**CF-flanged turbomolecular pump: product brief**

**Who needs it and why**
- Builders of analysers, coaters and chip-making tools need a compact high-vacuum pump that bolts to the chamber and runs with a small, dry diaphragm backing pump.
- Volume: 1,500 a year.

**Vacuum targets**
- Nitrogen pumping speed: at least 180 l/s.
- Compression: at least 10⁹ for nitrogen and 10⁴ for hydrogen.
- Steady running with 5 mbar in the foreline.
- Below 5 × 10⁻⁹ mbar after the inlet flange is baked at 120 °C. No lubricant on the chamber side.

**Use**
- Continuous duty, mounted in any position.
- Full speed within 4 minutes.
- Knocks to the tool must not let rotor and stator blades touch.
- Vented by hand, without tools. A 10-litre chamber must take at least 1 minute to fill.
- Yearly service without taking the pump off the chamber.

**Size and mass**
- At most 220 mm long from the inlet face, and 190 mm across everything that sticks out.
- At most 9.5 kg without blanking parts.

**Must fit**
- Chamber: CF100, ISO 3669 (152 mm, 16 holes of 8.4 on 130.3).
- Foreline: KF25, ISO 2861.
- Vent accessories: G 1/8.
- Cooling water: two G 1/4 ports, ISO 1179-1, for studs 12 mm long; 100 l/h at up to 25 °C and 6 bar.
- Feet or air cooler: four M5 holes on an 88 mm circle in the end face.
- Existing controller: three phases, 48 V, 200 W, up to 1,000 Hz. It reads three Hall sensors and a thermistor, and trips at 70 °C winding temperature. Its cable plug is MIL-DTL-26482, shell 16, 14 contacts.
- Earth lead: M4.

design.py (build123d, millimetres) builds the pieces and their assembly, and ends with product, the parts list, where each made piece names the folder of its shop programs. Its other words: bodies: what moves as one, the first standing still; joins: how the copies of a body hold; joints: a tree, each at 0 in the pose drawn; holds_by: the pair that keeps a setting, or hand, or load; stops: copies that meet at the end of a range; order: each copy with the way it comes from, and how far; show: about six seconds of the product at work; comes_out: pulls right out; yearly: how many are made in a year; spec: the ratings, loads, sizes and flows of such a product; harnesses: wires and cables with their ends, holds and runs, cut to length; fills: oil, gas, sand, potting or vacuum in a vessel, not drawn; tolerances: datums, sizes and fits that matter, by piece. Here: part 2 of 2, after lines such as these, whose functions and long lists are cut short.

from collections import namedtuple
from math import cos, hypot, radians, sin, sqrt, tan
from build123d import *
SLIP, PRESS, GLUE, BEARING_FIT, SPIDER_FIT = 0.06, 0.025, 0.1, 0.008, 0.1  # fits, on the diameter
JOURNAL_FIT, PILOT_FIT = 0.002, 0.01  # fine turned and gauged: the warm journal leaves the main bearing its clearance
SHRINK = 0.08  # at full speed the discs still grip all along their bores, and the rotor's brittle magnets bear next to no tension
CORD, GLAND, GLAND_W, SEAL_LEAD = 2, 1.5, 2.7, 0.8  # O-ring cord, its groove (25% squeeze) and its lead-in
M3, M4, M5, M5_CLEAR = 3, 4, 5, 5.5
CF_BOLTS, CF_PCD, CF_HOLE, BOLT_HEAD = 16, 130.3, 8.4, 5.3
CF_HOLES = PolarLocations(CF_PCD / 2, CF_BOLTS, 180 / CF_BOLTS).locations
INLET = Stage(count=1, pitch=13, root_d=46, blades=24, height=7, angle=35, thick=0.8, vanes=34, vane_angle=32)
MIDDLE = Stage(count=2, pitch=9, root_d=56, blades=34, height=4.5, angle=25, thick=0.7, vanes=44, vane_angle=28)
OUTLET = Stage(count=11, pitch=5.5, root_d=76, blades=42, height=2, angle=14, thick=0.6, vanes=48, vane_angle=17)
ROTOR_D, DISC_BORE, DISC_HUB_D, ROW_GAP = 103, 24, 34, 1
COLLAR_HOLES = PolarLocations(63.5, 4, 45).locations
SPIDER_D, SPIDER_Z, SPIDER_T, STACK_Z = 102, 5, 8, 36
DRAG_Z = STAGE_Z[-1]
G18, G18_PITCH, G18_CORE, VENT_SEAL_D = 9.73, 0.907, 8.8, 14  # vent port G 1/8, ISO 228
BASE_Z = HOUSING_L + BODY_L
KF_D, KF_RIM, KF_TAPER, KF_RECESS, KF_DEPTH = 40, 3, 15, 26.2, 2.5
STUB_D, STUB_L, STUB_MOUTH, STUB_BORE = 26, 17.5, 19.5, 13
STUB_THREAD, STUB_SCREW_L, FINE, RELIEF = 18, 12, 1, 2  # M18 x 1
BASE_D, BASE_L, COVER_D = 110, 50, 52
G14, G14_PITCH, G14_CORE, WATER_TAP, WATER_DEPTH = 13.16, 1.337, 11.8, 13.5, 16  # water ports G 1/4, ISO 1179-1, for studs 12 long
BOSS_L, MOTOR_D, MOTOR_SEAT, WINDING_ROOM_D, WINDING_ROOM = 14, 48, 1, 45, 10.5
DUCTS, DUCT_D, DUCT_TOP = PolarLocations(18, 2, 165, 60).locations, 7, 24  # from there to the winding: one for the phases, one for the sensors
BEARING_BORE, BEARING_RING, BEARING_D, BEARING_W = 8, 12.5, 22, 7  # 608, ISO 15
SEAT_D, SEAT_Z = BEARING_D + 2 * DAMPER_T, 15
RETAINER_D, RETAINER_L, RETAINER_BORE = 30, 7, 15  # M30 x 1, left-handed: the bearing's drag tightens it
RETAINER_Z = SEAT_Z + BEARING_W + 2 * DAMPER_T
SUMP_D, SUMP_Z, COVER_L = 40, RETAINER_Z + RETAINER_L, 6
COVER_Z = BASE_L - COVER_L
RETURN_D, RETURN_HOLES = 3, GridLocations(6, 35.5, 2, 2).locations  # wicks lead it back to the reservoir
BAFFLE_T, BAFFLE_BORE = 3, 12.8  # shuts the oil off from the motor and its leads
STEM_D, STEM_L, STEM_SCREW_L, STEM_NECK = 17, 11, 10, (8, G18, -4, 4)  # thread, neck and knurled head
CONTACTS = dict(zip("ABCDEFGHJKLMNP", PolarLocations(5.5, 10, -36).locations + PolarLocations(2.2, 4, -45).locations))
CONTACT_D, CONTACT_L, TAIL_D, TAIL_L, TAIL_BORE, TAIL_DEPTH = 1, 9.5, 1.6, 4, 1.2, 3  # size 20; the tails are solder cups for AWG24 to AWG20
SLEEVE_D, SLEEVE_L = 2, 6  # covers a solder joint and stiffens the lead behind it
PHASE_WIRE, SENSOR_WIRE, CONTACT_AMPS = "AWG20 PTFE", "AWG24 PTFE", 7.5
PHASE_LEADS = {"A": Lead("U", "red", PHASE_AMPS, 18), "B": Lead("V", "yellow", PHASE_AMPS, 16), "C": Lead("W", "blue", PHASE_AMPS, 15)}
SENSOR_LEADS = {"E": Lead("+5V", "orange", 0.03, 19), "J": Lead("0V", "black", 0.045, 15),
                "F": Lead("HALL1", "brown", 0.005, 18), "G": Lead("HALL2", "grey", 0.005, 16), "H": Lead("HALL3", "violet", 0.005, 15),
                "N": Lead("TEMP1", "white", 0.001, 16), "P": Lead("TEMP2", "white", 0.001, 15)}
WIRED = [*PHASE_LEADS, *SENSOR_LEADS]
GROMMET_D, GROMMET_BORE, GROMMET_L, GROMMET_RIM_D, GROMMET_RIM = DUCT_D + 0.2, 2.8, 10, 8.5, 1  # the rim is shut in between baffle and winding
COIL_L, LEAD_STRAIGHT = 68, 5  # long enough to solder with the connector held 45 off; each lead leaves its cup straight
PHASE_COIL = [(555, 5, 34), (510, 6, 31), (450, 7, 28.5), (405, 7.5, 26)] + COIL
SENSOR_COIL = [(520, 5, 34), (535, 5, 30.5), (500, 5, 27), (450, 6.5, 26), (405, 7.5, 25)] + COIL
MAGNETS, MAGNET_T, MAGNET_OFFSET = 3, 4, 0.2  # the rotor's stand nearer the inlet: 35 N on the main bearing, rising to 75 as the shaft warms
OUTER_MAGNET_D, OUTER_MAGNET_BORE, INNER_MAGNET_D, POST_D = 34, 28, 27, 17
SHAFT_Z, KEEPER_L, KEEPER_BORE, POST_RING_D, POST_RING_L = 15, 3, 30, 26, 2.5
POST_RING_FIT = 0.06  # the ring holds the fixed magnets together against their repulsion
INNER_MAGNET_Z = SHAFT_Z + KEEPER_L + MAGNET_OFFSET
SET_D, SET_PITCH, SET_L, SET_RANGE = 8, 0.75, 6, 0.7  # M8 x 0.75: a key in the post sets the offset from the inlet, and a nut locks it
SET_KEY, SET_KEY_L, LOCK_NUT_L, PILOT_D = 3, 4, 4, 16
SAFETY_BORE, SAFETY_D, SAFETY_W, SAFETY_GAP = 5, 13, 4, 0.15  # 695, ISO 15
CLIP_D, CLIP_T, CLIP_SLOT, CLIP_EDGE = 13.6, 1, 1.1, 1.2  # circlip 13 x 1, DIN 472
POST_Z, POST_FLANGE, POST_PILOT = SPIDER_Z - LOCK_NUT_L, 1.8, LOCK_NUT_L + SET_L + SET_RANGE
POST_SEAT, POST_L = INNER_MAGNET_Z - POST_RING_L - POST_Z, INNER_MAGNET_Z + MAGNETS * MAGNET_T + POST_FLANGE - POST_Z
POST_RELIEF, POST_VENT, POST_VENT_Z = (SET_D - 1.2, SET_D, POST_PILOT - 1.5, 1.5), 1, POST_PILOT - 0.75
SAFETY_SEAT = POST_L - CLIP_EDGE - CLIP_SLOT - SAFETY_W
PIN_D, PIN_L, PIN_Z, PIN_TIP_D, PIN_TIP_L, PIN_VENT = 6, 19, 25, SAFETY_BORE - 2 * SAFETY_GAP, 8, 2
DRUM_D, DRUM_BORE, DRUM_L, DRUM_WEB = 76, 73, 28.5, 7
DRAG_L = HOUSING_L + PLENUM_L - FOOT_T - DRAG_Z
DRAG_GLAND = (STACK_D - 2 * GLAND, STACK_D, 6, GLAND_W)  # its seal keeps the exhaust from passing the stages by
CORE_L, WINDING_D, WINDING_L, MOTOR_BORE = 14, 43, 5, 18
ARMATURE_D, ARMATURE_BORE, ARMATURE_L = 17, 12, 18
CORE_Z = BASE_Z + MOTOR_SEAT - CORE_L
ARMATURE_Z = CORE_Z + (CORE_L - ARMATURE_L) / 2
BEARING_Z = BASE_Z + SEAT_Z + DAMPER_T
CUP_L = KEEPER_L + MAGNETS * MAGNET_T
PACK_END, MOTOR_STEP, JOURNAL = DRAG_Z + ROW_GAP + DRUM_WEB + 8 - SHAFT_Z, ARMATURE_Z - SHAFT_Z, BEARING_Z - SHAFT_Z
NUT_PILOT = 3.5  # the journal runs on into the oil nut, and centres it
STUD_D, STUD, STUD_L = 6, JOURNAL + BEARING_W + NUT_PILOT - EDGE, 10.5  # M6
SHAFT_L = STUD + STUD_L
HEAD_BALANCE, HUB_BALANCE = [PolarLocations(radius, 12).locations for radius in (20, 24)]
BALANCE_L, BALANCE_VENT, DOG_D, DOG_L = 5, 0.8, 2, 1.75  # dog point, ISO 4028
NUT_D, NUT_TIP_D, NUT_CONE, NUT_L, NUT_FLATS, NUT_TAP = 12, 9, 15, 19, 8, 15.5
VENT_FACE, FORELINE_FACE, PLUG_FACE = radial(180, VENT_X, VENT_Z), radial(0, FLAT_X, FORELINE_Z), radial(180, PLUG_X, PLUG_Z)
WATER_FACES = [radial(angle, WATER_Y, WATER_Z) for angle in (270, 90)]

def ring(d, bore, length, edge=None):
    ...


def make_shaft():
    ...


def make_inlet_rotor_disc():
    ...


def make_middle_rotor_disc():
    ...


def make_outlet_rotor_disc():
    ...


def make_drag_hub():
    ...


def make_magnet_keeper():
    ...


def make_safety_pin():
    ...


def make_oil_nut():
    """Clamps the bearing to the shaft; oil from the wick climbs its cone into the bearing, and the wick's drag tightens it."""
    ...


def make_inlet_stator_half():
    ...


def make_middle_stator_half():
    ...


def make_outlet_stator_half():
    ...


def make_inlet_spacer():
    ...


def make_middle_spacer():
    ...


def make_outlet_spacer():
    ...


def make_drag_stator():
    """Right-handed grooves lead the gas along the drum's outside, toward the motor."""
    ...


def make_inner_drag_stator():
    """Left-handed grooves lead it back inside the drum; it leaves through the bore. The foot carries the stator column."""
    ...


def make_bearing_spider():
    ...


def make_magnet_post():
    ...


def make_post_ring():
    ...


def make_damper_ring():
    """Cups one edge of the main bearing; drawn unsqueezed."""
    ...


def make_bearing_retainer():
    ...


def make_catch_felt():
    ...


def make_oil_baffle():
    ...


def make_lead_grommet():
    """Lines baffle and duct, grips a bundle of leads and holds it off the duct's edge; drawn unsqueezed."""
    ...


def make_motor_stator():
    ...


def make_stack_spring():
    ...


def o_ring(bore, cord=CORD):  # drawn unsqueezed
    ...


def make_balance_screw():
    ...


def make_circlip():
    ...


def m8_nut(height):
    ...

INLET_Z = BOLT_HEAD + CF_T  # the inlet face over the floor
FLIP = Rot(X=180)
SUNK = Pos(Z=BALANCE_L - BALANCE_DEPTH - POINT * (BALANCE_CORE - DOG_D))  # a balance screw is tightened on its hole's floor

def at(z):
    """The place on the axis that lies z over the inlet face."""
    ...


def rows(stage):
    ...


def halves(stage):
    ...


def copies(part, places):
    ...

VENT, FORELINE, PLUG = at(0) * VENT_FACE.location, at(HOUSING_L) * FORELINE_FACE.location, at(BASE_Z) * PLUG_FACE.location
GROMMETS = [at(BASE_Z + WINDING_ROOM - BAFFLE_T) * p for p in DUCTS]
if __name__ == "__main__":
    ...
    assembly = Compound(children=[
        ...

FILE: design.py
        at(BASE_Z + WINDING_ROOM) * make_catch_felt(),  # Catch felt-1
        at(BASE_Z + WINDING_ROOM - BAFFLE_T) * make_oil_baffle(),  # Oil baffle-1
        *copies(make_lead_grommet(), GROMMETS),  # Lead grommet
        at(BASE_Z + RETAINER_Z) * make_bearing_retainer(),  # Bearing retainer-1
        *copies(make_damper_ring(), [at(BASE_Z + SEAT_Z), at(BASE_Z + RETAINER_Z) * FLIP]),  # Damper ring
        at(BEARING_Z) * ring(BEARING_D, BEARING_RING + 0.1, BEARING_W, 0.3),  # Bearing outer ring-1
        at(BEARING_Z) * ring(BEARING_RING, BEARING_BORE, BEARING_W, 0.3),  # Bearing inner ring-1
        at(BEARING_Z + BEARING_W) * make_oil_nut(),  # Oil nut-1
        at(CORE_Z) * make_motor_stator(),  # Motor stator-1
        at(ARMATURE_Z) * ring(ARMATURE_D, ARMATURE_BORE, ARMATURE_L, 0.3),  # Motor rotor-1
        at(SHAFT_Z) * make_shaft(),  # Shaft-1
        *copies(make_inlet_rotor_disc(), [at(z + ROW_GAP) for z in rows(INLET)]),  # Inlet rotor disc
        *copies(make_middle_rotor_disc(), [at(z + ROW_GAP) for z in rows(MIDDLE)]),  # Middle rotor disc
        *copies(make_outlet_rotor_disc(), [at(z + ROW_GAP) for z in rows(OUTLET)]),  # Outlet rotor disc
        at(DRAG_Z + ROW_GAP) * make_drag_hub(),  # Drag hub-1
        *copies(make_balance_screw(), [at(SHAFT_Z) * HEAD_BALANCE[2] * FLIP * SUNK, at(DRAG_Z + ROW_GAP + DRUM_WEB) * HUB_BALANCE[0] * SUNK]),  # Balance screw
        *copies(make_inlet_stator_half(), halves(INLET)),  # Inlet stator half
        *copies(make_middle_stator_half(), halves(MIDDLE)),  # Middle stator half
        *copies(make_outlet_stator_half(), halves(OUTLET)),  # Outlet stator half
        *copies(make_inlet_spacer(), map(at, rows(INLET))),  # Inlet spacer
        *copies(make_middle_spacer(), map(at, rows(MIDDLE))),  # Middle spacer
        *copies(make_outlet_spacer(), map(at, rows(OUTLET))),  # Outlet spacer
        at(DRAG_Z) * make_drag_stator(),  # Drag stator-1
        at(DRAG_Z + DRAG_GLAND[2] + GLAND_W / 2) * o_ring(107),  # Drag O-ring-1
        at(DRAG_Z + DRAG_L) * make_inner_drag_stator(),  # Inner drag stator-1
        at(STACK_Z) * make_stack_spring(),  # Stack spring-1
        at(SPIDER_Z) * make_bearing_spider(),  # Bearing spider-1
        at(POST_Z) * make_magnet_post(),  # Magnet post-1
        at(POST_Z) * m8_nut(LOCK_NUT_L),  # Post nut-1
        at(POST_Z + POST_SEAT) * make_post_ring(),  # Post ring-1
        *copies(ring(INNER_MAGNET_D, POST_D, MAGNET_T, 0.2), [at(INNER_MAGNET_Z + MAGNET_T * i) for i in range(MAGNETS)]),  # Fixed magnet
        *copies(ring(OUTER_MAGNET_D, OUTER_MAGNET_BORE, MAGNET_T, 0.2), [at(SHAFT_Z + KEEPER_L + MAGNET_T * i) for i in range(MAGNETS)]),  # Rotor magnet
        at(SHAFT_Z) * make_magnet_keeper(),  # Magnet keeper-1
        at(POST_Z + SAFETY_SEAT) * ring(SAFETY_D, SAFETY_BORE, SAFETY_W, 0.2),  # Safety bearing-1
        at(POST_Z + POST_L - CLIP_EDGE - CLIP_T) * make_circlip(),  # Circlip-1
        at(PIN_Z) * make_safety_pin(),  # Safety pin-1
    ])


def made(name, material, finish, **more):
    return {name: {"folder": name.lower().replace(" ", "_"), "material": material, "finish": finish, **more}}


def thread(male, d, pitch, start, end, face=Plane.XY):
    return {"male": male, "d": d, "pitch": pitch, "from": face.offset(start).origin, "to": face.offset(end).origin}


def limits(*seats):
    """Tolerances of a piece's round seats, each given as (diameter, z, band)."""
    return {"features": [{"at": [d / 2, 0, z], "size": band} for d, z, band in seats]}


def each(name, count):
    return [f"{name}-{i + 1}" for i in range(count)]


def put(way, travel, *steps):
    return [{"put": [step] if isinstance(step, str) else step, "from": way, "travel": travel} for step in steps]


def from_the_side(name, places, lift):
    """Fasteners that come in between flange and collar."""
    return [{"put": [copy], "path": [[0, 0, lift], place.position / 2]} for copy, place in zip(each(name, len(places)), places)]


def motor_leads(name, wire, leads, coil, duct, side):
    """A twisted bundle from the stator's potting, up through a duct's grommet and round the lead room; there it fans out to the solder cups on one side."""
    start, grip = (at(BASE_Z + MOTOR_SEAT + WINDING_L) * DUCTS[duct]).position, (GROMMETS[duct] * Pos(Z=GROMMET_L / 2)).position
    *way, fan, ahead = [(PLUG * Rot(Z=side + angle) * Pos(radius, 0, -depth)).position for angle, radius, depth in coil]
    cups = {pin: {"on": "Connector-1", "by": "solder", "at": (PLUG * CONTACTS[pin] * Pos(Z=-TAIL_L)).position, "out": RIGHT, "amps": CONTACT_AMPS} for pin in leads}
    return {"name": name, "after": "Motor stator-1",
            "ends": {"stator": {"on": "Motor stator-1", "by": "lead", "at": start, "out": UP}, **cups},
            "holds": {"grommet": {"by": f"Lead grommet-{duct + 1}", "at": grip, "along": UP},
                      "fan": {"at": fan, "along": (ahead - fan).normalized()}},  # bound with PTFE-coated glass lacing
            "runs": [{"via": ["stator", (grip - start).length, "grommet", COIL_L, *way, "fan"], "cover": "twisted", "dressed": True},
                     *[{"via": ["fan", lead.fan, ahead, cups[pin]["at"] + (LEAD_STRAIGHT, 0, 0), pin], "dressed": True} for pin, lead in leads.items()]],
            "wires": [[lead.net, f"stator.{lead.net}", f"{pin}.{pin}", f"{wire} {lead.colour}", lead.amps] for pin, lead in leads.items()]}


UP, DOWN, LEFT, RIGHT, FRONT, BACK = [0, 0, 1], [0, 0, -1], [-1, 0, 0], [1, 0, 0], [0, -1, 0], [0, 1, 0]
STEEL, ALU, HARD_ALU = "stainless steel 304L", "aluminium 6061-T6", "aluminium 7075-T6"
MOTOR = "frameless brushless motor 48 x 14, bore 12, 2 poles, 48 V 170 W, 60000 rpm, potted, with Hall sensors and thermistor, two twisted bundles of PTFE leads"
MAIN_BEARING = "BEARING 608 high-speed hybrid, ceramic balls, open for oil, P4, clearance C3, 90000 rpm"
FKM = {"material": "rubber FKM", "finish": "black rubber"}
A2 = {"material": "stainless steel 304", "finish": "stainless"}
KINDS = {"Inlet": INLET, "Middle": MIDDLE, "Outlet": OUTLET}
ROWS = [(kind, i + 1) for kind, stage in KINDS.items() for i in range(stage.count)]
PACK = [f"{kind} rotor disc-{i}" for kind, i in ROWS] + ["Drag hub-1"]
WATER_PORTS = [(at(BASE_Z) * face.location * Pos(Z=-2)).position for face in WATER_FACES]
FORELINE_MOUTH = (FORELINE * Pos(Z=STUB_L - KF_DEPTH - 1)).position

product = {
    "name": "Turbomolecular drag pump DN 100 CF",
    "yearly": 1500,
    "pieces": {
        **made("Housing", STEEL, "stainless", threads=[thread(False, G18, G18_PITCH, -GLAND, -12, VENT_FACE)]),
        **made("Middle body", ALU, "#e6e8e4 paint", inside="aluminium", threads=[thread(False, STUB_THREAD, FINE, -GLAND, -STUB_SCREW_L - RELIEF, FORELINE_FACE)]),
        **made("Motor base", STEEL, "stainless", threads=[thread(False, RETAINER_D, FINE, SUMP_Z, RETAINER_Z), thread(False, COVER_D, FINE, BASE_L, COVER_Z),
                                                          *[thread(False, G14, G14_PITCH, 0, -WATER_TAP, face) for face in WATER_FACES]]),
        **made("Foreline stub", ALU, "aluminium", threads=[thread(True, STUB_THREAD, FINE, -RELIEF, -STUB_SCREW_L)]),
        **made("Vent stem", "stainless steel 303", "stainless", threads=[thread(True, G18, G18_PITCH, STEM_NECK[2], -STEM_SCREW_L)]),
        **made("Vent knob", "PA6-GF30", "black plastic"),
        **made("Reservoir cover", "acetal (POM)", "#e4e2da plastic", threads=[thread(True, COVER_D, FINE, COVER_L, GLAND)]),
        **made("Shaft", HARD_ALU, "aluminium", threads=[thread(True, STUD_D, FINE, STUD + RELIEF, SHAFT_L)]),
        **made("Inlet rotor disc", HARD_ALU, "aluminium"),
        **made("Middle rotor disc", HARD_ALU, "aluminium"),
        **made("Outlet rotor disc", HARD_ALU, "aluminium"),
        **made("Inlet stator half", "aluminium 5052-H32", "aluminium"),
        **made("Middle stator half", "aluminium 5052-H32", "aluminium"),
        **made("Outlet stator half", "aluminium 5052-H32", "aluminium"),
        **made("Inlet spacer", ALU, "aluminium"),
        **made("Middle spacer", ALU, "aluminium"),
        **made("Outlet spacer", ALU, "aluminium"),
        **made("Drag hub", HARD_ALU, "aluminium"),
        **made("Drag stator", ALU, "aluminium"),
        **made("Inner drag stator", ALU, "aluminium"),
        **made("Bearing spider", ALU, "aluminium", threads=[thread(False, SET_D, SET_PITCH, 0, SET_L)]),
        **made("Magnet post", STEEL, "stainless", threads=[thread(True, SET_D, SET_PITCH, POST_RELIEF[2], 0)]),
        **made("Post ring", STEEL, "stainless"),
        **made("Magnet keeper", HARD_ALU, "aluminium"),
        **made("Safety pin", "stainless steel 420", "stainless"),
        **made("Oil nut", "stainless steel 303", "stainless", threads=[thread(False, STUD_D, FINE, NUT_PILOT, NUT_TAP)]),
        **made("Bearing retainer", "stainless steel 303", "stainless", threads=[thread(True, RETAINER_D, FINE, RETAINER_L, 0)]),
        **made("Damper ring", **FKM),
        **made("Oil felt", "felt", "felt"),
        **made("Oil wick", "felt", "felt"),
        **made("Catch felt", "felt", "felt"),
        **made("Oil baffle", ALU, "aluminium"),
        **made("Lead grommet", **FKM),
        "Return wick": {"bought": "round felt wick 3, cut 20.5 long", "material": "felt", "finish": "felt"},
        "Blank flange": {"bought": "CF blank flange CF100, 152 x 20, with leak-test grooves", "material": STEEL, "finish": "stainless"},
        "Copper gasket": {"bought": "CF copper gasket CF100", "material": "copper", "finish": "copper", "grams": 58},
        "Flange bolt": {"bought": "ISO4017 M8x50", **A2},
        "Flange nut": {"bought": "ISO4032 M8", **A2},
        "Collar screw": {"bought": "ISO4762 M5x35", **A2},
        "Collar washer": {"bought": "spring lock washer M5, DIN 127 B, 5.1 x 9.2 x 1.2", **A2},
        "Base screw": {"bought": "ISO4762 M5x55", **A2},
        "Post nut": {"bought": "ISO4035 M8x0.75", **A2},
        "Lock washer": {"bought": "spring lock washer M5, DIN 7980, square section, 5.1 x 8.8 x 1.6", **A2},
        "Connector screw": {"bought": "ISO4762 M3x8", **A2},
        "Connector washer": {"bought": "spring lock washer M3, DIN 7980, square section, 3.1 x 5.6 x 1", **A2},
        "Balance screw": {"bought": "vented dog-point set screw M3x5, from a balancing set 3.5, 4, 4.5 and 5 long", **A2, "threads": [thread(True, M3, 0.5, 0, DOG_L + 0.3 - BALANCE_L)]},
        "Housing O-ring": {"bought": "ORING 114x2", **FKM},
        "Drag O-ring": {"bought": "ORING 107x2", **FKM},
        "Base O-ring": {"bought": "ORING 58x2", **FKM},
        "Cover O-ring": {"bought": "ORING 44x2", **FKM},
        "Port O-ring": {"bought": "ORING 19x2", **FKM},
        "Vent O-ring": {"bought": "ORING 10x2", **FKM},
        "Bearing outer ring": {"bought": MAIN_BEARING},
        "Bearing inner ring": {"bought": MAIN_BEARING},
        "Safety bearing": {"bought": "BEARING 695 open, unlubricated, ceramic balls", "material": "stainless steel 440C"},
        "Circlip": {"bought": "bore circlip DIN 472 13 x 1, groove 13.6 x 1.1", "material": "stainless spring steel", "finish": "stainless"},
        "Fixed magnet": {"bought": "ring magnet 27 x 17 x 4, bore ground to H7, magnetised along, samarium-cobalt", "material": "magnet SmCo", "finish": "steel", "grams": 12},
        "Rotor magnet": {"bought": "ring magnet 34 x 28 x 4, outside ground to +-0.005, magnetised along, samarium-cobalt", "material": "magnet SmCo", "finish": "steel", "grams": 10},
        "Stack spring": {"bought": "wave spring washer 110.5 x 106 x 0.8, 7 waves, free height 3.8, 280 N at 2.3", "material": "stainless spring steel 301", "finish": "stainless"},
        "Motor stator": {"bought": MOTOR, "material": "laminated silicon steel, potted copper", "finish": "copper", "grams": 210},
        "Motor rotor": {"bought": MOTOR, "material": "magnet in a steel sleeve", "finish": "steel", "grams": 16},
        "Connector": {"bought": f"hermetic bayonet connector MIL-DTL-26482 shell 16, 14 pins, {CONTACT_AMPS} A, square flange, solder cups", "material": "steel, glass seals", "finish": "zinc steel", "grams": 35},
        "Shrink sleeve": {"bought": f"heat-shrink tube 2.4 to 1.2, PVDF, 175 C, cut {SLEEVE_L} long", "material": "PVDF", "finish": "black plastic"},
    },
    "bodies": {
        "casing": ["Housing-1"],
        "rotor": ["Shaft-1", *PACK, *each("Rotor magnet", MAGNETS), "Magnet keeper-1", "Safety pin-1",
                  *each("Balance screw", 2), "Motor rotor-1", "Bearing inner ring-1", "Oil nut-1"],
        "vent screw": ["Vent stem-1", "Vent knob-1"],
    },
    "joins": [
        *[[disc, "Shaft-1", "press"] for disc in PACK],  # stacked on a mandrel, clamped and warmed to 120 C, they take the shaft from liquid nitrogen in one stroke
        *[[part, "Shaft-1", "press"] for part in (*each("Rotor magnet", MAGNETS), "Magnet keeper-1")],  # chilled and shrunk into the warm cup, like poles facing
        ["Bearing spider-1", "Housing-1", "press"],  # chilled and shrunk in
        ["Safety pin-1", "Shaft-1", "press"], ["Bearing inner ring-1", "Shaft-1", "press"],
        ["Motor rotor-1", "Shaft-1", "glue"], ["Motor stator-1", "Motor base-1", "glue"],
        ["Oil baffle-1", "Motor base-1", "glue"],  # oil-tight, with vacuum epoxy
        *[[grommet, "Motor base-1", "press"] for grommet in each("Lead grommet", len(DUCTS))],
        *[[sleeve, "Connector-1", "press"] for sleeve in each("Shrink sleeve", len(WIRED))],  # shrunk on with hot air
        ["Foreline stub-1", "Middle body-1", "glue"],  # thread locked with vacuum epoxy
        ["Safety bearing-1", "Magnet post-1", "press"], ["Post ring-1", "Magnet post-1", "press"], ["Circlip-1", "Magnet post-1", "snap"],
        ["Vent knob-1", "Vent stem-1", "overmould"],
    ],
    "tolerances": {  # at their loosest, the shrunk and pressed seats still grip when hot and at full speed
        "Shaft": limits((DISC_BORE + SHRINK, PACK_END / 2, [0, 0.021]), (OUTER_MAGNET_D - SHRINK, CUP_L / 2, [-0.02, 0.005]),
                        (BEARING_BORE + JOURNAL_FIT, JOURNAL + BEARING_W / 2, "js6")),
        "Drag hub": limits((DISC_BORE, DRUM_WEB / 2, "H7")),
        **{f"{kind} rotor disc": limits((DISC_BORE, stage.pitch / 2, "H7")) for kind, stage in KINDS.items()},
        "Bearing spider": limits((SPIDER_D + SPIDER_FIT, SPIDER_T / 2, "js8")),
        "Post ring": limits((POST_D - SLIP - POST_RING_FIT, POST_RING_L / 2, "H7")),
    },
    "joints": [
        # the rotor runs in the ball bearing and, without touching, in the magnet bearing at its inlet end
        {"name": "rotor", "type": "hinge", "on": "casing", "moves": "rotor", "at": at(BEARING_Z + BEARING_W / 2).position, "axis": UP},
        {"name": "vent", "type": "screw", "on": "casing", "moves": "vent screw", "at": VENT.position, "axis": LEFT,
         "pitch": G18_PITCH, "range": [0, 4320], "comes_out": True, "holds_by": ["Vent O-ring-1", "Vent stem-1"]},
    ],
    "stops": [{"joint": "vent", "at": 0, "between": ["Vent stem-1", "Housing-1"]}],
    "harnesses": [  # the controller's cable and the earth lead belong to the installation
        motor_leads("Phases", PHASE_WIRE, PHASE_LEADS, PHASE_COIL, duct=0, side=0),
        motor_leads("Sensors", SENSOR_WIRE, SENSOR_LEADS, SENSOR_COIL, duct=1, side=180),
    ],
    "order": [
        {"put": ["Motor base-1"]},
        *put(DOWN, 40, "Catch felt-1", "Oil baffle-1"),
        # the grommets ride on the leads, which are drawn out through the lead room as the stator goes home
        *put(DOWN, 40, each("Lead grommet", len(DUCTS)), "Motor stator-1", "Base O-ring-1"),
        *put(LEFT, 20, "Port O-ring-2"),  # over the leads, before they are soldered
        # the leads are soldered and washed free of flux, then the sleeves slide off them onto the cups
        {"group": "connector", "steps": [{"put": ["Connector-1"]}, *put(RIGHT, 10, each("Shrink sleeve", len(WIRED)))]},
        *put(LEFT, 45, "@connector"),  # one and a half turns clockwise coil the leads; the keyway ends uppermost
        *put(LEFT, 20, each("Connector washer", 4), each("Connector screw", 4)),
        *put(UP, 45, "Damper ring-1", ["Bearing outer ring-1", "Bearing inner ring-1"], "Damper ring-2", "Bearing retainer-1"),  # 12 N m against its shoulder
        *put(DOWN, 30, "Middle body-1", "Housing O-ring-1"),
        *put(UP, 65, each("Lock washer", 4), each("Base screw", 4)),
        *put(RIGHT, 20, "Port O-ring-1", "Foreline stub-1"),
        {"group": "drag stator", "steps": [{"put": ["Drag stator-1"]}, *put(UP, 30, "Drag O-ring-1")]},
        *put(DOWN, 40, "Inner drag stator-1", "@drag stator"),
        {"group": "rotor", "steps": [
            {"put": PACK[-1:]},
            *put(DOWN, 20, *PACK[-2::-1]),
            *put(DOWN, 172, "Shaft-1"),
            *put(DOWN, 40, "Safety pin-1", *each("Rotor magnet", MAGNETS)[::-1], "Magnet keeper-1"),
            *put(UP, 150, "Motor rotor-1", "Balance screw-2"),
            *put(DOWN, 40, "Balance screw-1")]},  # balancing the whole rotor, with its oil nut, decides the screws' lengths and places
        *put(DOWN, 90, "@rotor"),
        *put(UP, 35, "Oil nut-1"),  # draws the journal into the bearing; 3 N m
        *[step for kind, i in ROWS[::-1] for step in put(FRONT, 70, f"{kind} stator half-{2 * i - 1}")
          + put(BACK, 70, f"{kind} stator half-{2 * i}") + put(DOWN, 122, f"{kind} spacer-{i}")],
        *put(DOWN, 40, "Stack spring-1"),
        {"group": "post", "steps": [
            {"put": ["Magnet post-1"]},
            *put(UP, 10, "Safety bearing-1", "Circlip-1"),
            *put(DOWN, 35, *each("Fixed magnet", MAGNETS)[::-1], "Post ring-1")]},
        {"group": "housing", "steps": [{"put": ["Housing-1"]}, *put(UP, 142, "Bearing spider-1", "@post")]},
        *put(DOWN, 132, "@housing"),
        *from_the_side("Collar washer", COLLAR_HOLES, -1),
        *from_the_side("Collar screw", COLLAR_HOLES, -36),
        *put(DOWN, 15, "Post nut-1"),  # the post is first screwed in 0.2 past the place where the rotor's thrust changes sides; 4 N m
        *put(UP, 40, each("Return wick", len(RETURN_HOLES)), "Oil felt-1", "Oil wick-1", "Oil felt-2", "Oil felt-3"),  # soaked with the oil
        {"group": "cover", "steps": [{"put": ["Reservoir cover-1"]}, *put(DOWN, 10, "Cover O-ring-1")]},
        *put(UP, 35, "@cover"),
        {"group": "vent screw", "steps": [{"put": ["Vent stem-1"]}, *put(LEFT, 15, "Vent knob-1")]},  # moulded on
        *put(LEFT, 20, "Vent O-ring-1", "@vent screw"),
        *put(DOWN, 60, "Copper gasket-1", "Blank flange-1", each("Flange bolt", CF_BOLTS)),
        *from_the_side("Flange nut", CF_HOLES, 11),
    ],
    "fills": [{"in": "Motor base-1", "of": "turbopump oil", "litres": 0.008}],  # synthetic, of low vapour pressure; all of it is held in the felts
    "show": [{"move": {"rotor": 1440}, "seconds": 3, "steady": True}, {"move": {"vent": 1080}, "seconds": 1.5}, {"move": {"vent": 0}, "seconds": 1.5}],
    "spec": {
        "mates": [["Housing-1", "CF100 flange", at(0).position, DOWN], ["Blank flange-1", "CF100 flange", at(0).position, UP],
                  ["Foreline stub-1", "KF25 flange", (FORELINE * Pos(Z=STUB_L)).position, RIGHT],
                  ["Housing-1", "G1/8"], ["Motor base-1", "G1/4"], ["Motor base-1", "M5"]],
        "vacuum": ["Housing-1", "Blank flange-1", "Middle body-1", "Motor base-1", "Foreline stub-1", "Reservoir cover-1"],
        "mbar": 5e-10, "bake_c": 120, "rpm": 60000, "volts": 48, "watts": 170, "hot": {"Motor stator-1": 70},  # only the inlet flange is baked; a separate controller feeds and protects the motor
        "grams": 8900 + 3200,  # the pump, and its blank with gasket and bolts
        "flows": [{"of": "water", "bar": 6, "in": WATER_PORTS[0], "out": WATER_PORTS[1], "bore": 4},
                  {"of": "nitrogen", "in": [-35, 0, INLET_Z + SPIDER_Z], "out": FORELINE_MOUTH},
                  {"of": "air", "bar": 1, "in": (VENT * Pos(0, STEM_D / 2 + 1.5, 2)).position, "out": (VENT * Pos(Z=-STEM_SCREW_L - 1)).position,
                   "open": {"vent": 1080}, "shut": {"vent": 0}}],
    },
}
